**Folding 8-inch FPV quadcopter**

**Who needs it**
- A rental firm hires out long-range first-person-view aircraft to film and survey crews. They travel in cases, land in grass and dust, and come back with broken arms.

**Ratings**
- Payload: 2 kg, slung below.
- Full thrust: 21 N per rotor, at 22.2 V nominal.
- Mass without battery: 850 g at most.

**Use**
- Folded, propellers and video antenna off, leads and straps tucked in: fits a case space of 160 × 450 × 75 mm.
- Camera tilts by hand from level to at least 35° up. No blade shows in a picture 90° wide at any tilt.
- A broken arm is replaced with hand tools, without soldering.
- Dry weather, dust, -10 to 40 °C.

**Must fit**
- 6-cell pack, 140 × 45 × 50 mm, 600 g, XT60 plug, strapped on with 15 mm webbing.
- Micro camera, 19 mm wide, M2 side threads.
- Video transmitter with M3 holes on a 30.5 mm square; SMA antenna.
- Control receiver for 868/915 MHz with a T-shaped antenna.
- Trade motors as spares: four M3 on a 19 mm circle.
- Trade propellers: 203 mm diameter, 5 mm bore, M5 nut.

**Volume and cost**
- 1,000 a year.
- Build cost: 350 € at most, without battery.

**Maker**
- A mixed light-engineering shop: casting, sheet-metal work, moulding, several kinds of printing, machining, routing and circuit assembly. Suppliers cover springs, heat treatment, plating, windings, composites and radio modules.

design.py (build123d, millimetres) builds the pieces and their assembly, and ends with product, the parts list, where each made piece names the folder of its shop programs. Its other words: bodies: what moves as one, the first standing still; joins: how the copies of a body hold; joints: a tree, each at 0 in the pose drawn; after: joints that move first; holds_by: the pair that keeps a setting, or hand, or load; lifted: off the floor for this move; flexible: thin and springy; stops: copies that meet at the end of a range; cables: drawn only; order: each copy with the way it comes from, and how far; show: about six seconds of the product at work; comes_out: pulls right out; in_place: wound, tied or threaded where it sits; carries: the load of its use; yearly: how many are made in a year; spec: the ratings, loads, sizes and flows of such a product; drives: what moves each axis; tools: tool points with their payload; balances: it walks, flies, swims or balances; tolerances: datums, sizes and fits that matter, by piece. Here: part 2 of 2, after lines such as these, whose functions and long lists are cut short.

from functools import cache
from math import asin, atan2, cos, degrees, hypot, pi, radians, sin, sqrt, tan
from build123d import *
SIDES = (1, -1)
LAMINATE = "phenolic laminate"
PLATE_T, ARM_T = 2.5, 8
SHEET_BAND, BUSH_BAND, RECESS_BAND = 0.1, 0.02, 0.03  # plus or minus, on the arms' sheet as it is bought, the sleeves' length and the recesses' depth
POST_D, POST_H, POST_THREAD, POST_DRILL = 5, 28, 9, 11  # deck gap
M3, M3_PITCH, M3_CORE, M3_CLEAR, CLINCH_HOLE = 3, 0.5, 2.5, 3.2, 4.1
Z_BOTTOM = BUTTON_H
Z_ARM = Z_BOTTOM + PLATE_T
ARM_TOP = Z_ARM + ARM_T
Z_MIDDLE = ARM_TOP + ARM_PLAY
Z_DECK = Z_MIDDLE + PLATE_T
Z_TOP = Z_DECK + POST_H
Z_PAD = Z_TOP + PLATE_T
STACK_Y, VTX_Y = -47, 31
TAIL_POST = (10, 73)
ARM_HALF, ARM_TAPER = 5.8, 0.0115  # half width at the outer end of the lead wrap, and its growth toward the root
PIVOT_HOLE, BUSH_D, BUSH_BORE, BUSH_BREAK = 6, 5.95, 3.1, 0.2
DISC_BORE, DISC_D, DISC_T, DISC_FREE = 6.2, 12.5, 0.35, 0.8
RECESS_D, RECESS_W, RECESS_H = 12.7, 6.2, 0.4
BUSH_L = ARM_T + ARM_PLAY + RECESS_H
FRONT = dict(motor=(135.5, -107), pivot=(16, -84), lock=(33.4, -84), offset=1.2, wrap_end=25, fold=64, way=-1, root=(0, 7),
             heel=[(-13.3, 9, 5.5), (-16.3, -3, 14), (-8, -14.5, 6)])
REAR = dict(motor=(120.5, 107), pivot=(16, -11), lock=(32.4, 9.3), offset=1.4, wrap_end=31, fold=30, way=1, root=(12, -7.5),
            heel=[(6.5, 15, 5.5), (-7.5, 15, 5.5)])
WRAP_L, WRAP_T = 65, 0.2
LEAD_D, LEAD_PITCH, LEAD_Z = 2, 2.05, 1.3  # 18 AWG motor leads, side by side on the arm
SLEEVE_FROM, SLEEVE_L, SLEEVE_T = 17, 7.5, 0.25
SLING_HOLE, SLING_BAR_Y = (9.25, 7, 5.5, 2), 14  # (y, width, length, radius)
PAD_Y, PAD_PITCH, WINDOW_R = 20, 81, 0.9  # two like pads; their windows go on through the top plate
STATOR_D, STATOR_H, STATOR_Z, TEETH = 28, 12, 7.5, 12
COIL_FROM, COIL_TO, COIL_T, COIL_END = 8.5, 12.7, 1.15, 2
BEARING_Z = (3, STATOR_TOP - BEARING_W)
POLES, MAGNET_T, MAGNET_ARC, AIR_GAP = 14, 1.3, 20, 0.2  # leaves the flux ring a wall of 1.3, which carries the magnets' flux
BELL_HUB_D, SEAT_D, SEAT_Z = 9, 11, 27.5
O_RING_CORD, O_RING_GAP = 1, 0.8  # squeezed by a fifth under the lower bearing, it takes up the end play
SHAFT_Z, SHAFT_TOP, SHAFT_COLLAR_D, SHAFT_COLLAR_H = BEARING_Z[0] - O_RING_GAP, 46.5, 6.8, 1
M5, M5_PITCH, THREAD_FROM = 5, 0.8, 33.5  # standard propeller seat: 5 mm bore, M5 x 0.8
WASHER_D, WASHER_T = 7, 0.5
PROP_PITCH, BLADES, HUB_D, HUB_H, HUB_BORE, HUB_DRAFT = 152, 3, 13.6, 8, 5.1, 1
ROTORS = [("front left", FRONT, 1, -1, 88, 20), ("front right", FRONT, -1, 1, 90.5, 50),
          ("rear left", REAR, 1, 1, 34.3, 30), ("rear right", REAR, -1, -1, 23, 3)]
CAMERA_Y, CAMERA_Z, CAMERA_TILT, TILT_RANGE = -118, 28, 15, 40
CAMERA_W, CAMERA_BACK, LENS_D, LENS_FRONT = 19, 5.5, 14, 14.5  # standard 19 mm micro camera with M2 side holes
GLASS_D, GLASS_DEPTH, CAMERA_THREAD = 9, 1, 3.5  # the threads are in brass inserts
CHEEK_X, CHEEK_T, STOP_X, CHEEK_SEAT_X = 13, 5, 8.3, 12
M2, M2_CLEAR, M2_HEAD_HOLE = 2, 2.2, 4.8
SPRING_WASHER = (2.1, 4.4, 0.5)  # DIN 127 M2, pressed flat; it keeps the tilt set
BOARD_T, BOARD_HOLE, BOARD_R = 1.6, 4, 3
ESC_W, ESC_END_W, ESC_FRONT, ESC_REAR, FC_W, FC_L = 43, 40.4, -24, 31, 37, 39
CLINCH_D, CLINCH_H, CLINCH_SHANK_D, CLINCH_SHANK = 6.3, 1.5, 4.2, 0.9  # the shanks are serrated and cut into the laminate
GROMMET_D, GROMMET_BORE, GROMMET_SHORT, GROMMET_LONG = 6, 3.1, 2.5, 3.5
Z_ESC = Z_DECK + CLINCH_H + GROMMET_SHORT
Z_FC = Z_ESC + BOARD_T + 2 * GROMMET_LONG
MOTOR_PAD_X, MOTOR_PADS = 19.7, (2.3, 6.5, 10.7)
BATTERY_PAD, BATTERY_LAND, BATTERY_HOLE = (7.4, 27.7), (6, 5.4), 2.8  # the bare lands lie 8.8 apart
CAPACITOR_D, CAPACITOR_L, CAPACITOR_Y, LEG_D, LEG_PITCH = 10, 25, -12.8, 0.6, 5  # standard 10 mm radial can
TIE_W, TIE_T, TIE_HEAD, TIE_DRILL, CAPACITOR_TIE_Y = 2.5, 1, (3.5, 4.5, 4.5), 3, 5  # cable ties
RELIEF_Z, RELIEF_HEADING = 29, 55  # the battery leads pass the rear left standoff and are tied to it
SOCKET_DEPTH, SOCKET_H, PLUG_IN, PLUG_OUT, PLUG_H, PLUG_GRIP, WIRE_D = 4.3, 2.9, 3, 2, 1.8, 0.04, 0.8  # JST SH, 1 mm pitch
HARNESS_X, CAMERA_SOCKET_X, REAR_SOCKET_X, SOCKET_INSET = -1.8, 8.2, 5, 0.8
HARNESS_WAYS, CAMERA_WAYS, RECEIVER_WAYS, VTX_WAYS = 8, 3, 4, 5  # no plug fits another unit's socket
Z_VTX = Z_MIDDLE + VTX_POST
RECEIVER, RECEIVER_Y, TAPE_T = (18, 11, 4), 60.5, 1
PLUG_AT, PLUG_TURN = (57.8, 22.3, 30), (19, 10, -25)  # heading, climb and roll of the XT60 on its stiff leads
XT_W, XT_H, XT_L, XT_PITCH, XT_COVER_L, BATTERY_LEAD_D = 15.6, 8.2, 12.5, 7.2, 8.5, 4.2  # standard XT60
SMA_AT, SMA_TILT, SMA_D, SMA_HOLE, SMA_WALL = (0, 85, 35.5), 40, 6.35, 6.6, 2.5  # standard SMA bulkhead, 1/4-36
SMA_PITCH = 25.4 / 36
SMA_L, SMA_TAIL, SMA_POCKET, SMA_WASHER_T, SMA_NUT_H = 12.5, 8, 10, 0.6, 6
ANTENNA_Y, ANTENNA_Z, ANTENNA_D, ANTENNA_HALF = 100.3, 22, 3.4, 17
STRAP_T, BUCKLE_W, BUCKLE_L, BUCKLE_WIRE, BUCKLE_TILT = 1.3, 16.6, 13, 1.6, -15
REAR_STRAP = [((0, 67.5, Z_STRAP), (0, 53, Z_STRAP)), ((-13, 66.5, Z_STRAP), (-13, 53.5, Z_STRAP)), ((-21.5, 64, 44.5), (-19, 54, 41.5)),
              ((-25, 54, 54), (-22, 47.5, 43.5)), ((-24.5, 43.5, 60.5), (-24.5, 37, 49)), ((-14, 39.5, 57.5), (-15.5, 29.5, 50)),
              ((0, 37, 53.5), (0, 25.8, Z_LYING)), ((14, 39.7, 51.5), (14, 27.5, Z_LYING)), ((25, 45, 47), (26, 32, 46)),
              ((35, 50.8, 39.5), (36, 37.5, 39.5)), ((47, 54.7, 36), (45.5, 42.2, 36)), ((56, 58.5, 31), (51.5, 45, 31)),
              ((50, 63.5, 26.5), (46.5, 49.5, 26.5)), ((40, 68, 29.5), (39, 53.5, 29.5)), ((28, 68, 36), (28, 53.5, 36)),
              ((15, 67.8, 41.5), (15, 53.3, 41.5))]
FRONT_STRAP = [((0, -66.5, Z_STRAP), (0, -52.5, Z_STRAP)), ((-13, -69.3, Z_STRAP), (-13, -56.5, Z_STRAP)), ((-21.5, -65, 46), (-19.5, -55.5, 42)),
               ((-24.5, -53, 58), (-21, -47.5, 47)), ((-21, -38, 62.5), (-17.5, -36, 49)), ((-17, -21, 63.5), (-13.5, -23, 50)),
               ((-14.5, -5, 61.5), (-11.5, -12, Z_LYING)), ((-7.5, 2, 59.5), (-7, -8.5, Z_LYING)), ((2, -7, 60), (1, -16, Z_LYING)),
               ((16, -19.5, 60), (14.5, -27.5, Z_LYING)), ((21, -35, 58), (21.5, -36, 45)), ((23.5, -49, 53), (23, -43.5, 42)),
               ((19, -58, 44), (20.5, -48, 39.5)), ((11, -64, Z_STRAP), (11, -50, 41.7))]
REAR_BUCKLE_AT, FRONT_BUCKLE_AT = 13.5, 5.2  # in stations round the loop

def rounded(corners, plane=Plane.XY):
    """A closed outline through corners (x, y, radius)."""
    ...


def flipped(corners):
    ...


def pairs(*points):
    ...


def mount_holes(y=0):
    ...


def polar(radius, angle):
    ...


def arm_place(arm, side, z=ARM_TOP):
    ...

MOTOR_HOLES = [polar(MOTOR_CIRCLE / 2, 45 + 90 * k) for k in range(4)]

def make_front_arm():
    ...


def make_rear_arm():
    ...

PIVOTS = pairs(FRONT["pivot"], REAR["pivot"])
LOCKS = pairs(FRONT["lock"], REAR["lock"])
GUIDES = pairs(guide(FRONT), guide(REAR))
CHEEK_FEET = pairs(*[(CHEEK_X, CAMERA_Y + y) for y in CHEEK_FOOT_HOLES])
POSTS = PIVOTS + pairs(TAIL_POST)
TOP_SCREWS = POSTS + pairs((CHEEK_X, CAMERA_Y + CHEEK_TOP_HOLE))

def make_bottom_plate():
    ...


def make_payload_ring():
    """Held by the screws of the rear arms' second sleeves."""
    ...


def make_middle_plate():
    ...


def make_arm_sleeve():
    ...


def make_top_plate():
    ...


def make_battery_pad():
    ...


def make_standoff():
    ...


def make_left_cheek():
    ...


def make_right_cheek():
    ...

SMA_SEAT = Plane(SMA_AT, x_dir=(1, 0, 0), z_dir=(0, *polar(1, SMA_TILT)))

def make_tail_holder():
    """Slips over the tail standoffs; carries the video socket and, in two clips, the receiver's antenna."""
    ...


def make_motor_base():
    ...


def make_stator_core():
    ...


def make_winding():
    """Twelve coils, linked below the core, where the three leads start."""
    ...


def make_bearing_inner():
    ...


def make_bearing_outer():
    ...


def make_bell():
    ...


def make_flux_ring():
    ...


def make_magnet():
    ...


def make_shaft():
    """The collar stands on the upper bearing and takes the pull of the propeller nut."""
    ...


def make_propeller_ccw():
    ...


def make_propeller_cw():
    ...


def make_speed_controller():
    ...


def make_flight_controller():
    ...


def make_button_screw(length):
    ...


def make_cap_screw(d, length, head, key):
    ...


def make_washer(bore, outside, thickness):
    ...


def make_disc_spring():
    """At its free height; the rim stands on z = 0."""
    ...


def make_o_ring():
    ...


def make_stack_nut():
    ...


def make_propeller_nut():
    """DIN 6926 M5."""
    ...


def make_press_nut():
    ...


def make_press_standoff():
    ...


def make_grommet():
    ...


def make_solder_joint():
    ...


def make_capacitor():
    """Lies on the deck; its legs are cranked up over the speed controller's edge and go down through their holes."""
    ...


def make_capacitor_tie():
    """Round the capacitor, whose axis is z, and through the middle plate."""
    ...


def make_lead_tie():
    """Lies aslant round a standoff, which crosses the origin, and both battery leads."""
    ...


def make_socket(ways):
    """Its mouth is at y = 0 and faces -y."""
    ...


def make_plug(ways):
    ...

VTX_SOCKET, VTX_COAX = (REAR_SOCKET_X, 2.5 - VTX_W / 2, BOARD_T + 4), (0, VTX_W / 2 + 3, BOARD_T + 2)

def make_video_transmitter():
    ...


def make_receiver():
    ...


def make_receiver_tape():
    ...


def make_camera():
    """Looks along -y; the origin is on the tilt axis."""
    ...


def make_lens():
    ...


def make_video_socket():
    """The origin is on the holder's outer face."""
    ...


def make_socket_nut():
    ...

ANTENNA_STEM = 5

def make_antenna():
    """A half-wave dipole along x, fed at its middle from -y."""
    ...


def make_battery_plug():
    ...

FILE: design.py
def make_plug_cover():
    with BuildPart() as part:
        with BuildSketch(Plane.YZ):
            RectangleRounded(XT_W - 1.2, XT_H - 1, 2)
        extrude(amount=-XT_COVER_L)
        for x in (-2.5, -5, -7.5):
            with BuildSketch(Plane.YZ.offset(x)):
                RectangleRounded(XT_W - 0.4, XT_H - 0.2, 2.4)
            extrude(amount=1.2)
        with BuildSketch(Plane.YZ):
            with GridLocations(XT_PITCH, 1, 2, 1):
                Circle(BATTERY_LEAD_D / 2 + 0.3)
        extrude(amount=-XT_COVER_L, mode=Mode.SUBTRACT)
    return part.part


def wrap_section(x, grow):
    """The tape dips between the three leads."""
    half, top = ARM_HALF - ARM_TAPER * x + grow, LEAD_Z + LEAD_D / 2 + grow
    flank = [(half, -ARM_T - grow, 0), (half, grow, 0), (LEAD_PITCH + 0.2, top + 0.3, 1), (LEAD_PITCH / 2, top - 0.2, 0.5)]
    return rounded([*flank, (0, top + 0.15, 1), *flipped(flank)], Plane.YZ.offset(x))


def make_lead_wrap():
    with BuildPart() as part:
        loft([wrap_section(x, WRAP_T) for x in (-WRAP_L, 0)])
        loft([wrap_section(x, 0.01) for x in (-WRAP_L, 0)], mode=Mode.SUBTRACT)
    return part.part


def make_lead_sleeve():
    with BuildPart() as part:
        with BuildSketch(Plane.YZ.offset(-SLEEVE_FROM)):
            with Locations((0, LEAD_Z)):
                SlotCenterToCenter(2 * LEAD_PITCH, 2 * LEAD_Z)
                SlotCenterToCenter(2 * LEAD_PITCH, 2 * (LEAD_Z - SLEEVE_T), mode=Mode.SUBTRACT)
        extrude(amount=-SLEEVE_L)
    return part.part


def strap_plane(stations, at):
    """The plane across the webbing at a station (x along its width), and its width there."""
    count = len(stations)
    edges = [Edge.make_spline([s[k] for s in stations], periodic=True, parameters=list(range(count + 1))).geom_adaptor() for k in (0, 1)]
    a, b, before, after = (Vector(edges[k].Value((at + step) % count)) for k, step in ((0, 0), (1, 0), (0, -0.05), (0, 0.05)))
    across = (b - a).normalized()
    return Plane((a + b) / 2, x_dir=across, z_dir=(after - before) - across * (after - before).dot(across)), (b - a).length


def strap(stations):
    count = 3 * len(stations)
    cuts = [strap_plane(stations, k / 3) for k in range(count)]
    faces = [Face.make_rect(width, STRAP_T, plane) for plane, width in cuts]
    with BuildPart() as part:
        loft(faces[:count // 2 + 1])
        loft(faces[count // 2:] + faces[:1])
    return part.part


def make_rear_strap():
    return strap(REAR_STRAP)


def make_front_strap():
    return strap(FRONT_STRAP)


def make_buckle():
    with BuildPart() as part:
        with BuildLine() as ring:
            FilletPolyline(*[(x * BUCKLE_W / 2, 0, z * BUCKLE_L / 2) for x, z in ((1, 1), (-1, 1), (-1, -1), (1, -1))], radius=1.6, close=True)
        with BuildSketch(ring.wire() ^ 0):
            Circle(BUCKLE_WIRE / 2)
        sweep(path=ring.wire())
    return part.part


# ================================================================ places
def from_below(points, z):
    return [Pos(x, y, z) * Rot(X=180) for x, y in points]


def from_above(points, z):
    return [Pos(x, y, z) for x, y in points]


MOTORS = [arm_place(arm, side) for _, arm, side, *_ in ROTORS]
BELLS = [Pos(motor.position) * Rot(Z=rotor[5]) for motor, rotor in zip(MOTORS, ROTORS)]
PROPELLERS = [Pos(motor.position) * Pos(Z=SEAT_Z) * Rot(Z=rotor[4]) for motor, rotor in zip(MOTORS, ROTORS)]
CAMERA_AXIS = Pos(0, CAMERA_Y, CAMERA_Z)
CAMERA = CAMERA_AXIS * Rot(X=-CAMERA_TILT)
CAMERA_SEATS = [CAMERA * Pos(X=side * CHEEK_SEAT_X) * Rot(Y=side * 90) for side in SIDES]
XT60 = Pos(PLUG_AT) * Rot(Z=PLUG_TURN[0]) * Rot(Y=-PLUG_TURN[1]) * Rot(X=-PLUG_TURN[2])
VTX = Pos(0, VTX_Y, Z_VTX)
CAPACITOR_Z = Z_DECK + CAPACITOR_D / 2
RELIEF = Pos(*REAR["pivot"], RELIEF_Z) * Rot(Z=RELIEF_HEADING - 90)  # y runs along the battery leads
ESC_TOP, FC_TOP = Z_ESC + BOARD_T, Z_FC + BOARD_T
HARNESS_SOCKETS = [Pos(HARNESS_X, STACK_Y + ESC_FRONT + SOCKET_INSET, ESC_TOP), Pos(HARNESS_X, STACK_Y - FC_L / 2 + SOCKET_INSET, FC_TOP)]
CAMERA_PORT = Pos(CAMERA_SOCKET_X, STACK_Y - FC_L / 2 + SOCKET_INSET, FC_TOP)
VTX_PORT, RECEIVER_PORT = [Pos(side * REAR_SOCKET_X, STACK_Y + FC_L / 2 - SOCKET_INSET, FC_TOP) * Rot(Z=180) for side in SIDES]
BEADS = pairs(*[(MOTOR_PAD_X, STACK_Y + way * y) for way in SIDES for y in MOTOR_PADS])


# ================================================================ cables
def via(body, place, point, way):
    """A point and a direction of a cable, given in the frame of a piece."""
    return [body, list((place * Pos(point)).position), list((place * Pos(way)).position - place.position)]


def on_frame(point, way, side=1):
    return ["frame", [side * point[0], *point[1:]], [side * way[0], *way[1:]]]


def cable(diameter, colour, *through):
    return {"d": diameter, "finish": f"{colour} rubber", "through": list(through)}


LEAD_X, LEAD_OVER, LEAD_BEND = 8.8, 22.9, 6.7  # inside the grommets, the bundles lie here above the speed controller
# (x, y, z, heading, climb) of the three leads as a bundle: over the plate's lobe, round the standoff, in over the speed controller.
# Each passes its standoff on the side toward which the arm folds, so folding doesn't stretch it; the rear ones keep outside the battery lands.
FRONT_RUN = [(35, -89.8, 16.6, 187, 10), (16.8, -91.5, 18, 180, 6), (9.3, -84, 20.2, 90, 12), (LEAD_X, -70, LEAD_OVER, 90, 0)]
REAR_RUN = [(34.5, 19.6, 16, 226, 5), (19, 3, 17.5, 228, 8), (11.1, -10, 21.4, 270, 18), (12, -19.3, 23.3, 270, 0)]


def motor_lead(rotor, k):
    """k = 0 goes to the nearest pad, 2 to the farthest."""
    name, arm, side = rotor[:3]
    run, way = (FRONT_RUN, 1) if arm is FRONT else (REAR_RUN, -1)
    across, motor, body = (1 - k) * way * side * LEAD_PITCH, arm_place(arm, side), f"{name} arm"
    through = [via(body, motor, (-COIL_FROM - 0.5, across, STATOR_Z - COIL_END - 0.3), (-0.64, 0, -0.77)),
               *[via(body, motor, (-x, across, LEAD_Z), (-1, 0, 0)) for x in (SLEEVE_FROM, arm["wrap_end"], arm["wrap_end"] + WRAP_L)]]
    for x, y, z, heading, climb in run:
        dx, dy = polar((1 - k) * LEAD_PITCH / 2, heading - 90 * way)
        through.append(on_frame((x + dx, y + dy, z + (k == 1) * 0.88 * LEAD_PITCH), (*polar(1, heading), tan(radians(climb))), side))
    x, y, z = LEAD_X + (1 - k) * LEAD_PITCH / 2, STACK_Y - way * MOTOR_PADS[2 - k], LEAD_OVER + (k == 1) * 0.88 * LEAD_PITCH
    if arm is REAR and k:
        through.append(on_frame((x, STACK_Y + MOTOR_PADS[2] + LEAD_BEND, z), (0, way, 0), side))
    through.append(on_frame((x, y - way * LEAD_BEND, z), (0, way, 0), side))
    end, low = MOTOR_PAD_X - 1, ESC_TOP + 1.9
    fall = (z - low) / (end - x - LEAD_BEND + pi * LEAD_BEND / 4)
    through += [on_frame((at, y, low + fall * (end - at)), (1, 0, -fall), side) for at in (x + LEAD_BEND, end)]
    through[4][0] = body  # the leads swing with the arm as far as the plate's lobe
    return cable(LEAD_D, "black", *through)


def battery_lead(side, colour, leaving, outside):
    """From its pad, through the tie at the standoff, over the rear left arm to the plug."""
    x, y, tied = side * BATTERY_PAD[0], STACK_Y + BATTERY_PAD[1], -POST_D / 2 - (1 - side / 2) * (BATTERY_LEAD_D + 0.1)
    return cable(BATTERY_LEAD_D, colour, on_frame((x, y, ESC_TOP + 1.5), leaving), via("frame", RELIEF, (tied, 0, 0), (0, 1, 0)), on_frame(*outside),
                 *[via("frame", XT60, (along, -side * XT_PITCH / 2, 0), (1, 0, 0)) for along in (-XT_COVER_L, 0)])


def plug_pin(socket, ways, k, leaving=True):
    return via("frame", socket, (k - (ways - 1) / 2, -PLUG_OUT, SOCKET_H / 2), (0, -1 if leaving else 1, 0))


def harness_wire(k, colour):
    low, high = plug_pin(HARNESS_SOCKETS[0], HARNESS_WAYS, k), plug_pin(HARNESS_SOCKETS[1], HARNESS_WAYS, k, False)
    return cable(WIRE_D, colour, low, on_frame((low[1][0], low[1][1] - 4, (low[1][2] + high[1][2]) / 2), (0, 0, 1)), high)


def camera_wire(k, colour):
    x = k - 1
    return cable(WIRE_D, colour, plug_pin(CAMERA_PORT, CAMERA_WAYS, k), on_frame((x + 3, -84, 33), (-0.2, -1, 0)), on_frame((x, -97, 25), (0, -1, -0.4)),
                 via("camera", CAMERA, (x, CAMERA_BACK + 2, 0), (0, -1, 0)))


def tail_wire(socket, ways, k, colour, end):
    """From the rear of the flight controller over the battery leads, and down to its unit."""
    start = plug_pin(socket, ways, k)
    x, z = start[1][0], Z_TOP - 7
    return cable(WIRE_D, colour, start, on_frame((x, -12, z), (0, 1, 0)), on_frame((x, end[0] - 8, z), (0, 1, 0)), on_frame((x, *end), (0, 0, -1)))


# ================================================================ names for the product
def copies(piece, first, count=1):
    return [f"{piece}-{k}" for k in range(first, first + count)]


def propeller(n):
    sense = ROTORS[n - 1][3]
    return f"Propeller {'CCW' if sense > 0 else 'CW'}-{sum(rotor[3] == sense for rotor in ROTORS[:n])}"


def arm_copy(n):
    return f"Front arm-{n}" if n < 3 else f"Rear arm-{n - 2}"


def thread(d, pitch, start, end, male=False):
    return {"male": male, "d": d, "pitch": pitch, "from": list(start), "to": list(end)}


def held(datum, face, band):
    """The distance of a plane face from the datum face, each named by a point on it."""
    return {"datums": [list(datum)], "features": [{"at": list(face), "place": band}]}


def put(names, way=(0, 0, 1), travel=30):
    return {"put": [names] if isinstance(names, str) else names, "from": list(way), "travel": travel}


def motor_steps(n):
    """The rotor goes in while the lower seat is still open, so that a tube backs the upper bearing's inner ring; the lower bearing follows, pushed on both rings."""
    bearings = [[f"Bearing outer ring-{k}", f"Bearing inner ring-{k}"] for k in (2 * n - 1, 2 * n)]
    return [{"group": f"rotor {n}", "steps": [{"put": [f"Bell-{n}"]}, put(f"Shaft-{n}", BELOW), put(f"Flux ring-{n}", BELOW),
                                              put(copies("Magnet", POLES * (n - 1) + 1, POLES), BELOW)]},
            {"group": f"motor {n}", "steps": [{"put": [f"Motor base-{n}"]}, put(bearings[1]),
                                              put([f"Stator core-{n}", f"Winding-{n}"]), put(f"@rotor {n}"), put(bearings[0], BELOW),
                                              put(f"O-ring-{n}", BELOW), put(f"End washer-{n}", BELOW), put(f"End screw-{n}", BELOW)]},
            put(f"@motor {n}"), put(copies("Motor screw", 4 * n - 3, 4), BELOW)]


BELOW, AHEAD, ASTERN, SMA_WAY = (0, 0, -1), (0, -1, 0), (0, 1, 0), tuple(SMA_SEAT.z_dir)
NUMBERED = list(enumerate(ROTORS, 1))
STATOR, CAMERA_UNIT = "wound stator 2812, 12 slots, 1000 rpm/V, 6S, 50 A, with three 18 AWG leads", "FPV night camera 19 x 19 mm, analog, 5 V 0.6 W"
STRAP, XT60_UNIT, SMA_UNIT = "battery strap 15 x 250, hook-and-loop webbing with buckle", "XT60H male plug 60 A with cover", "SMA bulkhead socket with washer and nut"
CABLE_TIE, FC_SOCKETS = "cable tie 2.5 x 100", ["Harness socket-2", "Camera socket-1", "Transmitter socket-1", "Signal socket-1"]
KV, VOLTS, STEADY_AMPS, PEAK_AMPS, LOADED_RPM, FULL_THRUST = 1000, 22.2, 26, 47, 16000, 21
TORQUE_PER_AMP = 60 / (2 * pi * KV)
LOCK_TURNS = 32  # the screw's whole length; it leaves its nut after about eight turns, and is then drawn out
PARKED = {"front left": 54, "front right": 108, "rear left": 18, "rear right": 84}  # rotor angles at which the blades of a folded pair nest


def before_folding(name, arm):
    """Its lock screw is out and both rotors of its row are parked; the left arm folds first."""
    row, side = name.split()
    first = {f"{row} left lock": 360 * LOCK_TURNS, f"{row} left fold": arm["fold"]} if side == "right" else {}
    return {f"{name} lock": 360 * LOCK_TURNS, **{f"{rotor} rotor": angle for rotor, angle in PARKED.items() if rotor.startswith(row)}, **first}


if __name__ == "__main__":
    front_arm, rear_arm, standoff, pad = make_front_arm(), make_rear_arm(), make_standoff(), make_battery_pad()
    base, core, winding, bell, ring, magnet, shaft = (make_motor_base(), make_stator_core(), make_winding(), make_bell(), make_flux_ring(),
                                                      make_magnet(), make_shaft())
    inner, outer, ccw, cw, propeller_nut = make_bearing_inner(), make_bearing_outer(), make_propeller_ccw(), make_propeller_cw(), make_propeller_nut()
    button = {length: make_button_screw(length) for length in (6, 8, 16, 20, 25)}
    motor_screw, camera_screw, end_washer = make_cap_screw(M3, 12, 5.5, 2.5), make_cap_screw(M2, 6, 3.8, 1.5), make_washer(M3_CLEAR, WASHER_D, WASHER_T)
    press_nut, press_standoff, stack_nut, grommet, bead = make_press_nut(), make_press_standoff(), make_stack_nut(), make_grommet(), make_solder_joint()
    wrap, sleeve, buckle, camera_washer = make_lead_wrap(), make_lead_sleeve(), make_buckle(), make_washer(*SPRING_WASHER)
    harness_socket, harness_plug, o_ring = make_socket(HARNESS_WAYS), make_plug(HARNESS_WAYS), make_o_ring()
    arm_sleeve, disc_spring, lock_nut = make_arm_sleeve(), make_disc_spring(), make_press_nut()
    assembly = Compound(children=[
        Pos(Z=Z_MIDDLE) * make_middle_plate(),  # Middle plate-1
        Pos(Z=Z_BOTTOM) * make_bottom_plate(),  # Bottom plate-1
        Pos(Z=Z_BOTTOM) * make_payload_ring(),  # Payload ring-1
        Pos(Z=Z_TOP) * make_top_plate(),  # Top plate-1
        arm_place(FRONT, 1, Z_ARM) * front_arm,  # Front arm-1
        arm_place(FRONT, -1) * Rot(X=180) * front_arm,  # Front arm-2
        arm_place(REAR, 1, Z_ARM) * rear_arm,  # Rear arm-1
        arm_place(REAR, -1) * Rot(X=180) * rear_arm,  # Rear arm-2
        *[at * arm_sleeve for at in from_above(PIVOTS + GUIDES, Z_ARM)],  # Arm sleeve
        *[at * disc_spring for at in from_above(PIVOTS, ARM_TOP)],  # Disc spring
        *[at * lock_nut for at in from_above(LOCKS, Z_DECK)],  # Lock nut
        *[at * press_nut for at in from_above(GUIDES + mount_holes(STACK_Y), Z_DECK)],  # Press nut
        *[at * press_standoff for at in from_above(mount_holes(VTX_Y), Z_MIDDLE)],  # Press standoff
        *[at * standoff for at in from_above(POSTS, Z_DECK)],  # Standoff
        *[at * button[20] for at in from_below(PIVOTS, Z_BOTTOM)],  # Pivot screw
        *[at * button[16] for at in from_below(LOCKS + GUIDES, Z_BOTTOM)],  # Arm screw
        *[at * button[8] for at in from_above(TOP_SCREWS, Z_PAD) + from_below(CHEEK_FEET, Z_BOTTOM) + from_below(pairs(TAIL_POST), Z_MIDDLE)],  # Frame screw
        *[Pos(0, PAD_Y - k * PAD_PITCH, Z_PAD) * pad for k in range(2)],  # Battery pad
        CAMERA_AXIS * make_left_cheek(),  # Left cheek-1
        CAMERA_AXIS * make_right_cheek(),  # Right cheek-1
        CAMERA * make_camera(),  # Camera-1
        CAMERA * make_lens(),  # Lens-1
        *[at * camera_washer for at in CAMERA_SEATS],  # Camera washer
        *[at * Pos(Z=SPRING_WASHER[2]) * camera_screw for at in CAMERA_SEATS],  # Camera screw
        *[at * base for at in MOTORS],  # Motor base
        *[at * core for at in MOTORS],  # Stator core
        *[at * winding for at in MOTORS],  # Winding
        *[at * Pos(Z=z) * outer for at in MOTORS for z in BEARING_Z],  # Bearing outer ring
        *[at * Pos(Z=z) * inner for at in MOTORS for z in BEARING_Z],  # Bearing inner ring
        *[at * shaft for at in BELLS],  # Shaft
        *[at * bell for at in BELLS],  # Bell
        *[at * ring for at in BELLS],  # Flux ring
        *[at * Rot(Z=360 * k / POLES) * magnet for at in BELLS for k in range(POLES)],  # Magnet
        *[at * Pos(Z=SHAFT_Z + O_RING_GAP / 2) * o_ring for at in BELLS],  # O-ring
        *[at * Pos(Z=SHAFT_Z - WASHER_T) * end_washer for at in BELLS],  # End washer
        *[at * Pos(Z=SHAFT_Z - WASHER_T) * Rot(X=180) * button[6] for at in BELLS],  # End screw
        *[at * hole * motor_screw for at in MOTORS for hole in from_below(MOTOR_HOLES, -ARM_T)],  # Motor screw
        *[at * cw for at, rotor in zip(PROPELLERS, ROTORS) if rotor[3] < 0],  # Propeller CW
        *[at * ccw for at, rotor in zip(PROPELLERS, ROTORS) if rotor[3] > 0],  # Propeller CCW
        *[at * Pos(Z=HUB_H) * propeller_nut for at in PROPELLERS],  # Propeller nut
        *[at * sleeve for at in MOTORS],  # Lead sleeve
        *[at * Pos(X=-rotor[1]["wrap_end"]) * wrap for at, rotor in zip(MOTORS, ROTORS)],  # Lead wrap
        *[at * button[25] for at in from_below(mount_holes(STACK_Y), Z_MIDDLE)],  # Stack screw
        Pos(0, STACK_Y, Z_ESC) * make_speed_controller(),  # Speed controller-1
        Pos(0, STACK_Y, Z_FC) * make_flight_controller(),  # Flight controller-1
        *[at * grommet for at in from_above(mount_holes(STACK_Y), Z_ESC) + from_below(mount_holes(STACK_Y), FC_TOP)],  # Grommet
        *[at * stack_nut for at in from_above(mount_holes(STACK_Y), FC_TOP + GROMMET_SHORT)],  # Stack nut
        *[at * bead for at in from_above(BEADS, ESC_TOP)],  # Solder joint
        Pos(0, CAPACITOR_Y, CAPACITOR_Z) * make_capacitor(),  # Capacitor-1
        Pos(0, CAPACITOR_TIE_Y, CAPACITOR_Z) * Rot(X=90) * make_capacitor_tie(),  # Capacitor tie-1
        RELIEF * Rot(X=-45) * make_lead_tie(),  # Lead tie-1
        *[at * harness_socket for at in HARNESS_SOCKETS],  # Harness socket
        *[at * harness_plug for at in HARNESS_SOCKETS],  # Harness plug
        CAMERA_PORT * make_socket(CAMERA_WAYS),  # Camera socket-1
        CAMERA_PORT * make_plug(CAMERA_WAYS),  # Camera plug-1
        VTX_PORT * make_socket(VTX_WAYS),  # Transmitter socket-1
        VTX_PORT * make_plug(VTX_WAYS),  # Transmitter plug-1
        RECEIVER_PORT * make_socket(RECEIVER_WAYS),  # Signal socket-1
        RECEIVER_PORT * make_plug(RECEIVER_WAYS),  # Signal plug-1
        XT60 * make_battery_plug(),  # Battery plug-1
        XT60 * make_plug_cover(),  # Plug cover-1
        VTX * make_video_transmitter(),  # Video transmitter-1
        *[at * button[6] for at in from_above(mount_holes(VTX_Y), Z_VTX + BOARD_T)],  # Transmitter screw
        Pos(0, RECEIVER_Y, Z_DECK) * make_receiver_tape(),  # Receiver tape-1
        Pos(0, RECEIVER_Y, Z_DECK + TAPE_T) * make_receiver(),  # Receiver-1
        Pos() * make_tail_holder(),  # Tail holder-1
        SMA_SEAT.location * make_video_socket(),  # Video socket-1
        SMA_SEAT.location * make_washer(SMA_HOLE, 10, SMA_WASHER_T),  # Socket washer-1
        SMA_SEAT.offset(SMA_WASHER_T).location * make_socket_nut(),  # Socket nut-1
        Pos(0, ANTENNA_Y, ANTENNA_Z) * make_antenna(),  # Antenna-1
        Pos() * make_rear_strap(),  # Rear strap-1
        Pos() * make_front_strap(),  # Front strap-1
        strap_plane(REAR_STRAP, REAR_BUCKLE_AT)[0].location * Rot(X=BUCKLE_TILT) * buckle,  # Buckle-1
        strap_plane(FRONT_STRAP, FRONT_BUCKLE_AT)[0].location * Rot(X=BUCKLE_TILT) * buckle,  # Buckle-2
    ])

product = {
    "name": "8-inch folding long-range FPV quadcopter",
    "yearly": 1000,
    "pieces": {
        "Middle plate": {"folder": "middle_plate", "material": LAMINATE, "finish": "#242426 plastic"},
        "Bottom plate": {"folder": "bottom_plate", "material": LAMINATE, "finish": "#242426 plastic"},
        "Top plate": {"folder": "top_plate", "material": LAMINATE, "finish": "#242426 plastic"},
        "Front arm": {"folder": "front_arm", "material": LAMINATE, "finish": "#242426 plastic"},
        "Rear arm": {"folder": "rear_arm", "material": LAMINATE, "finish": "#242426 plastic"},
        "Standoff": {"folder": "standoff", "material": "aluminium 6061-T6", "finish": "#2c2c2e anodised"},
        "Arm sleeve": {"folder": "arm_sleeve", "material": "stainless steel 303", "finish": "stainless steel"},
        "Battery pad": {"folder": "battery_pad", "material": "rubber EPDM", "finish": "#303030 rubber"},
        "Left cheek": {"folder": "left_cheek", "material": "aluminium 7075-T6", "finish": "aluminium"},
        "Right cheek": {"folder": "right_cheek", "material": "aluminium 7075-T6", "finish": "aluminium"},
        "Payload ring": {"folder": "payload_ring", "material": "aluminium 7075-T6", "finish": "aluminium"},
        "Tail holder": {"folder": "tail_holder", "material": "PA12", "finish": "#28282a plastic"},
        "Motor base": {"folder": "motor_base", "material": "aluminium 6061-T6", "finish": "#2c2c2e anodised"},
        "Bell": {"folder": "bell", "material": "aluminium 6061-T6", "finish": "#2c2c2e anodised"},
        "Flux ring": {"folder": "flux_ring", "material": "mild steel S235", "finish": "#2c2c2e paint"},
        "Shaft": {"folder": "shaft", "material": "stainless steel 420", "finish": "stainless steel",
                  "threads": [thread(M5, M5_PITCH, (0, 0, SHAFT_TOP), (0, 0, THREAD_FROM), True)]},
        "Propeller CW": {"folder": "propeller_cw", "material": "PA6-GF30", "finish": "#38383a plastic"},
        "Propeller CCW": {"folder": "propeller_ccw", "material": "PA6-GF30", "finish": "#38383a plastic"},
        "Speed controller": {"folder": "speed_controller", "material": "FR4", "finish": "black plastic"},
        "Flight controller": {"folder": "flight_controller", "material": "FR4", "finish": "black plastic"},
        "Stator core": {"bought": STATOR, "material": "electrical steel M270-35A", "finish": "#33383a paint", "grams": 22},
        "Winding": {"bought": STATOR, "material": "copper", "finish": "#4a2c1e paint", "grams": 13},
        "Magnet": {"bought": "arc magnet N52SH 12 x 5.2 x 1.3", "material": "neodymium", "finish": "nickel", "grams": 0.6},
        "Bearing outer ring": {"bought": "BEARING 685"},
        "Bearing inner ring": {"bought": "BEARING 685"},
        "O-ring": {"bought": "ORING 5x1"},
        "End washer": {"bought": "ISO7089 M3"},
        "End screw": {"bought": "ISO7380 M3x6"},
        "Motor screw": {"bought": "ISO4762 M3x12"},
        # All four shafts have right-hand threads: the serrated seat carries the torque, and the nylon insert locks the nut.
        "Propeller nut": {"bought": "DIN 6926 M5 flanged nylon-insert nut", "material": "steel", "finish": "blackened steel", "grams": 2,
                          "threads": [thread(M5, M5_PITCH, (0, 0, 0), (0, 0, 7.1))]},
        "Press nut": {"bought": "CLINCH M3", "finish": "blackened steel"},
        "Lock nut": {"bought": "self-locking press nut M3, prevailing torque, 4.2 mm shank", "material": "steel", "finish": "blackened steel", "grams": 0.3,
                     "threads": [thread(M3, M3_PITCH, (0, 0, -CLINCH_SHANK), (0, 0, CLINCH_H))]},

        "Disc spring": {"bought": "disc spring DIN 2093 C 12.5 x 6.2 x 0.35, 150 N", "material": "spring steel", "finish": "blackened steel", "grams": 0.25,
                        "flexible": True},
        "Press standoff": {"bought": "STANDOFF M3x6"},
        # All screws of the frame but the four lock screws are set once, with removable thread locker, which is not listed under joins
        "Pivot screw": {"bought": "ISO7380 M3x20", "finish": "zinc steel"},
        "Arm screw": {"bought": "ISO7380 M3x16", "finish": "zinc steel"},
        "Frame screw": {"bought": "ISO7380 M3x8", "finish": "zinc steel"},
        "Stack screw": {"bought": "ISO7380 M3x25", "finish": "zinc steel"},
        "Stack nut": {"bought": "ISO10511 M3"},
        "Transmitter screw": {"bought": "ISO7380 M3x6", "finish": "zinc steel"},
        "Camera screw": {"bought": "ISO4762 M2x6"},
        "Camera washer": {"bought": "spring lock washer DIN 127 M2", "material": "spring steel", "finish": "blackened steel", "grams": 0.03},
        "Camera": {"bought": CAMERA_UNIT, "material": "ABS", "finish": "#4a4a4c plastic", "grams": 5.5,
                   "threads": [thread(M2, 0.4, (side * CAMERA_W / 2, 0, 0), (side * (CAMERA_W / 2 - CAMERA_THREAD), 0, 0)) for side in SIDES]},
        "Lens": {"bought": CAMERA_UNIT, "material": "glass", "finish": "clear", "grams": 0.4},
        "Lead sleeve": {"bought": "heat-shrink sleeve 6 mm", "material": "rubber", "finish": "black rubber", "grams": 0.05},
        "Lead wrap": {"bought": "cloth adhesive tape", "material": "fabric", "finish": "#3c3c3e fabric", "grams": 0.6},
        "Grommet": {"bought": "silicone damping grommet M3 for a 4 mm hole", "material": "silicone", "finish": "yellow rubber", "grams": 0.15},
        "Solder joint": {"bought": "solder Sn96.5Ag3Cu0.5", "material": "tin", "finish": "tin", "grams": 0.1},
        "Capacitor": {"bought": "electrolytic capacitor 1000 uF 35 V, low ESR, 10 x 25", "finish": "black plastic", "grams": 3},
        "Capacitor tie": {"bought": CABLE_TIE, "material": "PA6", "finish": "black plastic", "grams": 0.2},
        "Lead tie": {"bought": CABLE_TIE, "material": "PA6", "finish": "black plastic", "grams": 0.2},
        "Harness socket": {"bought": "JST SH socket SM08B-SRSS-TB, keyed", "material": "PA6", "finish": "white plastic", "grams": 0.2},
        "Harness plug": {"bought": "JST SH plug SHR-08V-S, keyed", "material": "PA6", "finish": "white plastic", "grams": 0.1},
        "Camera socket": {"bought": "JST SH socket SM03B-SRSS-TB, keyed", "material": "PA6", "finish": "white plastic", "grams": 0.1},
        "Camera plug": {"bought": "JST SH plug SHR-03V-S, keyed", "material": "PA6", "finish": "white plastic", "grams": 0.05},
        "Transmitter socket": {"bought": "JST SH socket SM05B-SRSS-TB, keyed", "material": "PA6", "finish": "white plastic", "grams": 0.1},
        "Transmitter plug": {"bought": "JST SH plug SHR-05V-S, keyed", "material": "PA6", "finish": "white plastic", "grams": 0.07},
        "Signal socket": {"bought": "JST SH socket SM04B-SRSS-TB, keyed", "material": "PA6", "finish": "white plastic", "grams": 0.1},
        "Signal plug": {"bought": "JST SH plug SHR-04V-S, keyed", "material": "PA6", "finish": "white plastic", "grams": 0.06},
        "Battery plug": {"bought": XT60_UNIT, "material": "PA6", "finish": "#dcb45a plastic", "grams": 3.5},
        "Plug cover": {"bought": XT60_UNIT, "material": "PA6", "finish": "#55555a plastic", "grams": 0.7},
        "Video transmitter": {"bought": "video transmitter module 5.8 GHz 2.5 W, 7 to 36 V 12 W, with heat sink", "material": "aluminium",
                              "finish": "#2c2c2e anodised", "grams": 20},
        "Receiver": {"bought": "radio receiver module ELRS 868/915 MHz, 5 V 0.5 W, sleeved", "finish": "black plastic", "grams": 1.5},
        "Receiver tape": {"bought": "double-sided foam tape 1 mm", "material": "foam", "finish": "grey foam", "grams": 0.05},
        "Video socket": {"bought": SMA_UNIT, "material": "brass", "finish": "gold", "grams": 3.5,
                         "threads": [thread(SMA_D, SMA_PITCH, (0, 0, SMA_L), (0, 0, -SMA_WALL), True)]},
        "Socket washer": {"bought": SMA_UNIT, "material": "brass", "finish": "gold", "grams": 0.2},
        "Socket nut": {"bought": SMA_UNIT, "material": "brass", "finish": "gold", "grams": 1.2,
                       "threads": [thread(SMA_D, SMA_PITCH, (0, 0, 0), (0, 0, SMA_NUT_H))]},
        "Antenna": {"bought": "T dipole antenna 868/915 MHz", "material": "TPE", "finish": "#28282a plastic", "grams": 2},
        "Rear strap": {"bought": STRAP, "material": "fabric", "finish": "#202022 fabric", "grams": 4},
        "Front strap": {"bought": STRAP, "material": "fabric", "finish": "#202022 fabric", "grams": 4},
        "Buckle": {"bought": STRAP, "material": "steel", "finish": "nickel", "grams": 1},
    },
    "bodies": {
        "frame": ["Middle plate-1"],
        "camera": ["Camera-1", "Lens-1", *copies("Camera screw", 1, 2), *copies("Camera washer", 1, 2)],
        **{f"{name} arm": [arm_copy(n), f"Motor base-{n}", f"Stator core-{n}", f"Winding-{n}", f"Lead sleeve-{n}", f"Lead wrap-{n}",
                           *copies("Bearing outer ring", 2 * n - 1, 2), *copies("Motor screw", 4 * n - 3, 4)] for n, (name, *_) in NUMBERED},
        **{f"{name} bell": [f"Bell-{n}", f"Shaft-{n}", f"Flux ring-{n}", f"O-ring-{n}", f"End washer-{n}", f"End screw-{n}", propeller(n),
                            f"Propeller nut-{n}", *copies("Bearing inner ring", 2 * n - 1, 2), *copies("Magnet", POLES * (n - 1) + 1, POLES)] for n, (name, *_) in NUMBERED},
        **{f"{name} lock screw": [f"Arm screw-{n}"] for n, (name, *_) in NUMBERED},
    },
    "joins": [
        *[[nut, "Middle plate-1", "press"] for nut in copies("Lock nut", 1, 4) + copies("Press nut", 1, 8) + copies("Press standoff", 1, 4)],
        *[[pad, "Top plate-1", "glue"] for pad in copies("Battery pad", 1, 2)],
        ["Front strap-1", "Top plate-1", "glue"],  # contact adhesive on the underside keeps its place; the pull of the pack presses it on
        *[join for n, _ in NUMBERED for join in (
            [f"Stator core-{n}", f"Motor base-{n}", "glue"], [f"Shaft-{n}", f"Bell-{n}", "press"], [f"Flux ring-{n}", f"Bell-{n}", "glue"],
            [f"End screw-{n}", f"Shaft-{n}", "glue"],  # removable thread locker, as on the motor screws
            *[[screw, f"Motor base-{n}", "glue"] for screw in copies("Motor screw", 4 * n - 3, 4)],
            *[[ring, f"Motor base-{n}", "press"] for ring in copies("Bearing outer ring", 2 * n - 1, 2)],
            *[[ring, f"Shaft-{n}", "press"] for ring in copies("Bearing inner ring", 2 * n - 1, 2)],  # a push fit: the rotor draws out by hand
            *[[magnet, f"Flux ring-{n}", "glue"] for magnet in copies("Magnet", POLES * (n - 1) + 1, POLES)],
            [f"Lead wrap-{n}", arm_copy(n), "glue"])],
        *[[part, "Speed controller-1", "solder"] for part in (*copies("Solder joint", 1, 12), "Capacitor-1", "Harness socket-1")],
        *[[part, "Flight controller-1", "solder"] for part in FC_SOCKETS],
        # The plugs hold by the friction of their contacts and pull out by hand
        *[[socket.replace("socket", "plug"), socket, "press"] for socket in ("Harness socket-1", *FC_SOCKETS)],
        ["Receiver tape-1", "Middle plate-1", "glue"], ["Receiver-1", "Receiver tape-1", "glue"],
        ["Antenna-1", "Tail holder-1", "snap"],
        ["Capacitor tie-1", "Capacitor-1", "tie"], ["Lead tie-1", "Standoff-3", "tie"],
    ],
    "joints": [
        *[{"name": f"{name} lock", "type": "screw", "on": "frame", "moves": f"{name} lock screw", "at": [*LOCKS[n - 1], Z_BOTTOM], "axis": BELOW,
           "pitch": M3_PITCH, "range": [0, 360 * LOCK_TURNS], "comes_out": True, "lifted": True} for n, (name, *_) in NUMBERED],
        # Only the lock screw is worked to fold an arm; beside the folded arm it goes back into its nut, and can't be lost.
        *[{"name": f"{name} fold", "type": "hinge", "on": "frame", "moves": f"{name} arm", "at": [*PIVOTS[n - 1], Z_ARM + ARM_T / 2], "axis": [0, 0, side * arm["way"]],
           "range": [0, arm["fold"]], "after": before_folding(name, arm), "holds_by": [f"Disc spring-{n}", arm_copy(n)]}
          for n, (name, arm, side, *_) in NUMBERED],
        *[{"name": f"{name} rotor", "type": "hinge", "on": f"{name} arm", "moves": f"{name} bell",
           "at": [*MOTORS[n - 1].position + Vector(0, 0, STATOR_Z + STATOR_H / 2)], "axis": [0, 0, sense]} for n, (name, _, _, sense, *_) in NUMBERED],
        {"name": "camera tilt", "type": "hinge", "on": "frame", "moves": "camera", "at": [0, CAMERA_Y, CAMERA_Z], "axis": [-1, 0, 0],
         "range": [-CAMERA_TILT, TILT_RANGE - CAMERA_TILT], "holds_by": ["Camera-1", "Left cheek-1"]},
    ],
    "stops": [
        *[{"joint": f"{name} fold", "at": at, "between": [arm_copy(n), f"Arm sleeve-{n + 4}"]} for n, (name, arm, *_) in NUMBERED for at in (0, arm["fold"])],
        *[{"joint": "camera tilt", "at": at, "between": ["Camera-1", "Left cheek-1"]} for at in (-CAMERA_TILT, TILT_RANGE - CAMERA_TILT)],
    ],
    # Direct drive: no gearing, brake or encoder; the controller senses back-EMF and brakes electrically.
    "drives": [{"joint": f"{name} rotor", "by": [f"Stator core-{n}", f"Magnet-{POLES * (n - 1) + 1}"], "rated": round(STEADY_AMPS * TORQUE_PER_AMP, 2),
                "peak": round(PEAK_AMPS * TORQUE_PER_AMP, 2), "speed": 6 * LOADED_RPM, "brake": False} for n, (name, *_) in NUMBERED],
    "tools": [{"on": "Payload ring-1", "at": [0, SLING_BAR_Y, Z_BOTTOM], "payload_kg": 2}],
    "balances": True,
    # Rails
    #   VBAT 22.2 V (25.2 V full, 28.4 V while braking): the pilot's 6-cell pack, XT60 and two 12 AWG leads to the speed controller,
    #     which has 1000 uF, 32 ceramics and a 26 V suppressor across it. 60 A steady, which is 26 A in each motor at 58 % duty;
    #     188 A for seconds. The flight controller reads the shunts and cuts the throttle back to 60 A when that lasts longer.
    #   10 V, 0.1 A and 3.3 V, 0.1 A: regulators on the speed controller, for its gate drivers and its four controllers.
    #   VBAT, 0.9 A: eight-wire harness to the flight controller (ground, VBAT, four motor signals, current sense, one spare).
    #   5 V, 0.6 A and 3.3 V, 0.3 A: regulators on the flight controller, for camera, receiver, processor, overlay chip, log and barometer;
    #     the inertial sensor has a 3.3 V regulator of its own.
    # Loads and sensors
    #   Each motor, 47 A peak: its own three-phase bridge on the speed controller, three 18 AWG leads along its arm.
    #   Camera, 5 V 0.12 A: ground, 5 V and video to the flight controller's three-way socket.
    #   Transmitter, VBAT 0.55 A: video, control, VBAT and two grounds from the five-way socket; RG178 to the SMA socket,
    #     on which the pilot screws the antenna before plugging in.
    #   Receiver, 5 V 0.1 A: ground, 5 V and a serial pair from the four-way socket; 1.13 mm coax to the antenna.
    #   Inertial sensor and barometer sit on the flight controller, the four current shunts on the speed controller.
    # There is no stop button, fuse or fan: the pilot disarms by radio, loss of the link stops the motors, and the plug is the main switch.
    # The flight controller has solder holes for a GPS unit and a beeper, which are not delivered; with the first, it flies home instead.
    "cables": [
        *[motor_lead(rotor, k) for rotor in ROTORS for k in range(3)],
        battery_lead(-1, "#a03038", (0.77, 0.28, 0.57), ((32, 16, 28.5), (0.88, 0.47, 0))),
        battery_lead(1, "black", (0, 0.5, 0.87), ((33.4, 9.3, 29), (0.9, 0.44, 0))),
        *[harness_wire(k, colour) for k, colour in enumerate(("black", "red", *["white"] * 6))],
        *[camera_wire(k, colour) for k, colour in enumerate(("black", "red", "yellow"))],
        *[tail_wire(VTX_PORT, VTX_WAYS, k, colour, (VTX_Y + VTX_SOCKET[1], Z_VTX + VTX_SOCKET[2]))
          for k, colour in enumerate(("yellow", "black", "green", "black", "red"))],
        *[tail_wire(RECEIVER_PORT, RECEIVER_WAYS, k, colour, (RECEIVER_Y - 3, Z_DECK + TAPE_T + RECEIVER[2]))
          for k, colour in enumerate(("black", "red", "white", "blue"))],
        cable(1.8, "brown", via("frame", VTX, VTX_COAX, ASTERN), via("frame", SMA_SEAT.location, (0, 0, -SMA_TAIL), (0, 0, 1))),
        cable(1.13, "black", on_frame((0, RECEIVER_Y + RECEIVER[1] / 2, Z_DECK + 2.5), ASTERN), on_frame((0, 86, Z_DECK + 2.5), ASTERN),
              on_frame((0, ANTENNA_Y - ANTENNA_STEM, ANTENNA_Z), ASTERN)),
    ],
    "order": [
        {"put": ["Middle plate-1"]}, put(copies("Lock nut", 1, 4) + copies("Press nut", 1, 8)), put(copies("Press standoff", 1, 4), BELOW),
        put(copies("Stack screw", 1, 4), BELOW), put(copies("Disc spring", 1, 4), BELOW), put(copies("Arm sleeve", 1, 8), BELOW),
        put([arm_copy(n) for n, _ in NUMBERED], BELOW), put("Bottom plate-1", BELOW), put("Payload ring-1", BELOW),
        put(copies("Arm screw", 1, 8), BELOW), put(copies("Standoff", 1, 6)), put(copies("Pivot screw", 1, 4) + copies("Frame screw", 13, 2), BELOW),
        {"group": "nose", "steps": [{"put": ["Camera-1", "Lens-1"]}, *[put(name, (1, 0, 0)) for name in ("Left cheek-1", "Camera washer-1", "Camera screw-1")],
                                    *[put(name, (-1, 0, 0)) for name in ("Right cheek-1", "Camera washer-2", "Camera screw-2")]]},
        put("@nose", travel=45), put(copies("Frame screw", 9, 4), BELOW),
        *[step for n, _ in NUMBERED for step in motor_steps(n)],
        {"put": copies("Lead sleeve", 1, 4), "in_place": "threaded"},
        {"group": "power board", "steps": [{"put": ["Speed controller-1"]}, put("Harness socket-1"), put("Capacitor-1"), put(copies("Grommet", 1, 4), BELOW)]},
        put("@power board"), put(["Battery plug-1", "Plug cover-1"]), put(copies("Solder joint", 1, 12)),
        {"put": ["Capacitor tie-1", "Lead tie-1"], "in_place": "tied"}, {"put": copies("Lead wrap", 1, 4), "in_place": "wound"},
        {"group": "flight board", "steps": [{"put": ["Flight controller-1"]}, put(FC_SOCKETS), put(copies("Grommet", 5, 4))]},
        put("@flight board"), put(copies("Stack nut", 1, 4)),
        put(["Harness plug-1", "Harness plug-2", "Camera plug-1"], AHEAD, 5), put(["Transmitter plug-1", "Signal plug-1"], ASTERN, 5),
        put("Video transmitter-1"), put(copies("Transmitter screw", 1, 4)), put("Receiver tape-1"), put("Receiver-1"),
        {"group": "tail", "steps": [{"put": ["Tail holder-1"]}, put("Video socket-1", [-v for v in SMA_WAY]), put("Socket washer-1", SMA_WAY),
                                    put("Socket nut-1", SMA_WAY), put("Antenna-1", ASTERN)]},
        put("@tail", travel=35), put("Top plate-1"), put(copies("Frame screw", 1, 8)), put(copies("Battery pad", 1, 2)),
        {"put": ["Rear strap-1", "Buckle-1"], "in_place": "threaded"}, {"put": ["Front strap-1", "Buckle-2"], "in_place": "threaded"},
        put([propeller(n) for n, _ in NUMBERED]), put(copies("Propeller nut", 1, 4)),
    ],
    "show": [
        {"move": {"camera tilt": TILT_RANGE - CAMERA_TILT}, "seconds": 1}, {"move": {"camera tilt": 5}, "seconds": 0.6},
        {"move": {f"{name} rotor": 360 for name, *_ in ROTORS}, "seconds": 1.4},
        {"move": {f"{name} rotor": 3240 for name, *_ in ROTORS}, "seconds": 3, "steady": True},
    ],
    "carries": [{"on": copies("Battery pad", 1, 2), "newtons": 6}, {"on": ["Payload ring-1"], "newtons": 20}],  # the pack, and the rated payload
    # These three sizes set the play of an arm between the plates, and the squeeze of its disc spring.
    "tolerances": {
        **{name: held((-WRAP_L, 0, 0), (-WRAP_L, 0, ARM_T), SHEET_BAND) for name in ("Front arm", "Rear arm")},
        "Arm sleeve": held(((BUSH_D + BUSH_BORE) / 4, 0, 0), ((BUSH_D + BUSH_BORE) / 4, 0, BUSH_L), BUSH_BAND),
        "Middle plate": {"datums": [[0, 0, 0]], "features": [{"at": [x, y - DISC_BORE / 2, RECESS_H], "place": RECESS_BAND} for x, y in PIVOTS]},
    },
    # Mass without the pack; height over the motor shafts, above which only the slack straps stand.
    "spec": {"grams": 740, "volts": VOLTS, "size": [None, None, 60],
             "loads": [{"on": f"Bell-{n}", "newtons": FULL_THRUST, "way": [0, 0, 1]} for n, _ in NUMBERED]},
}
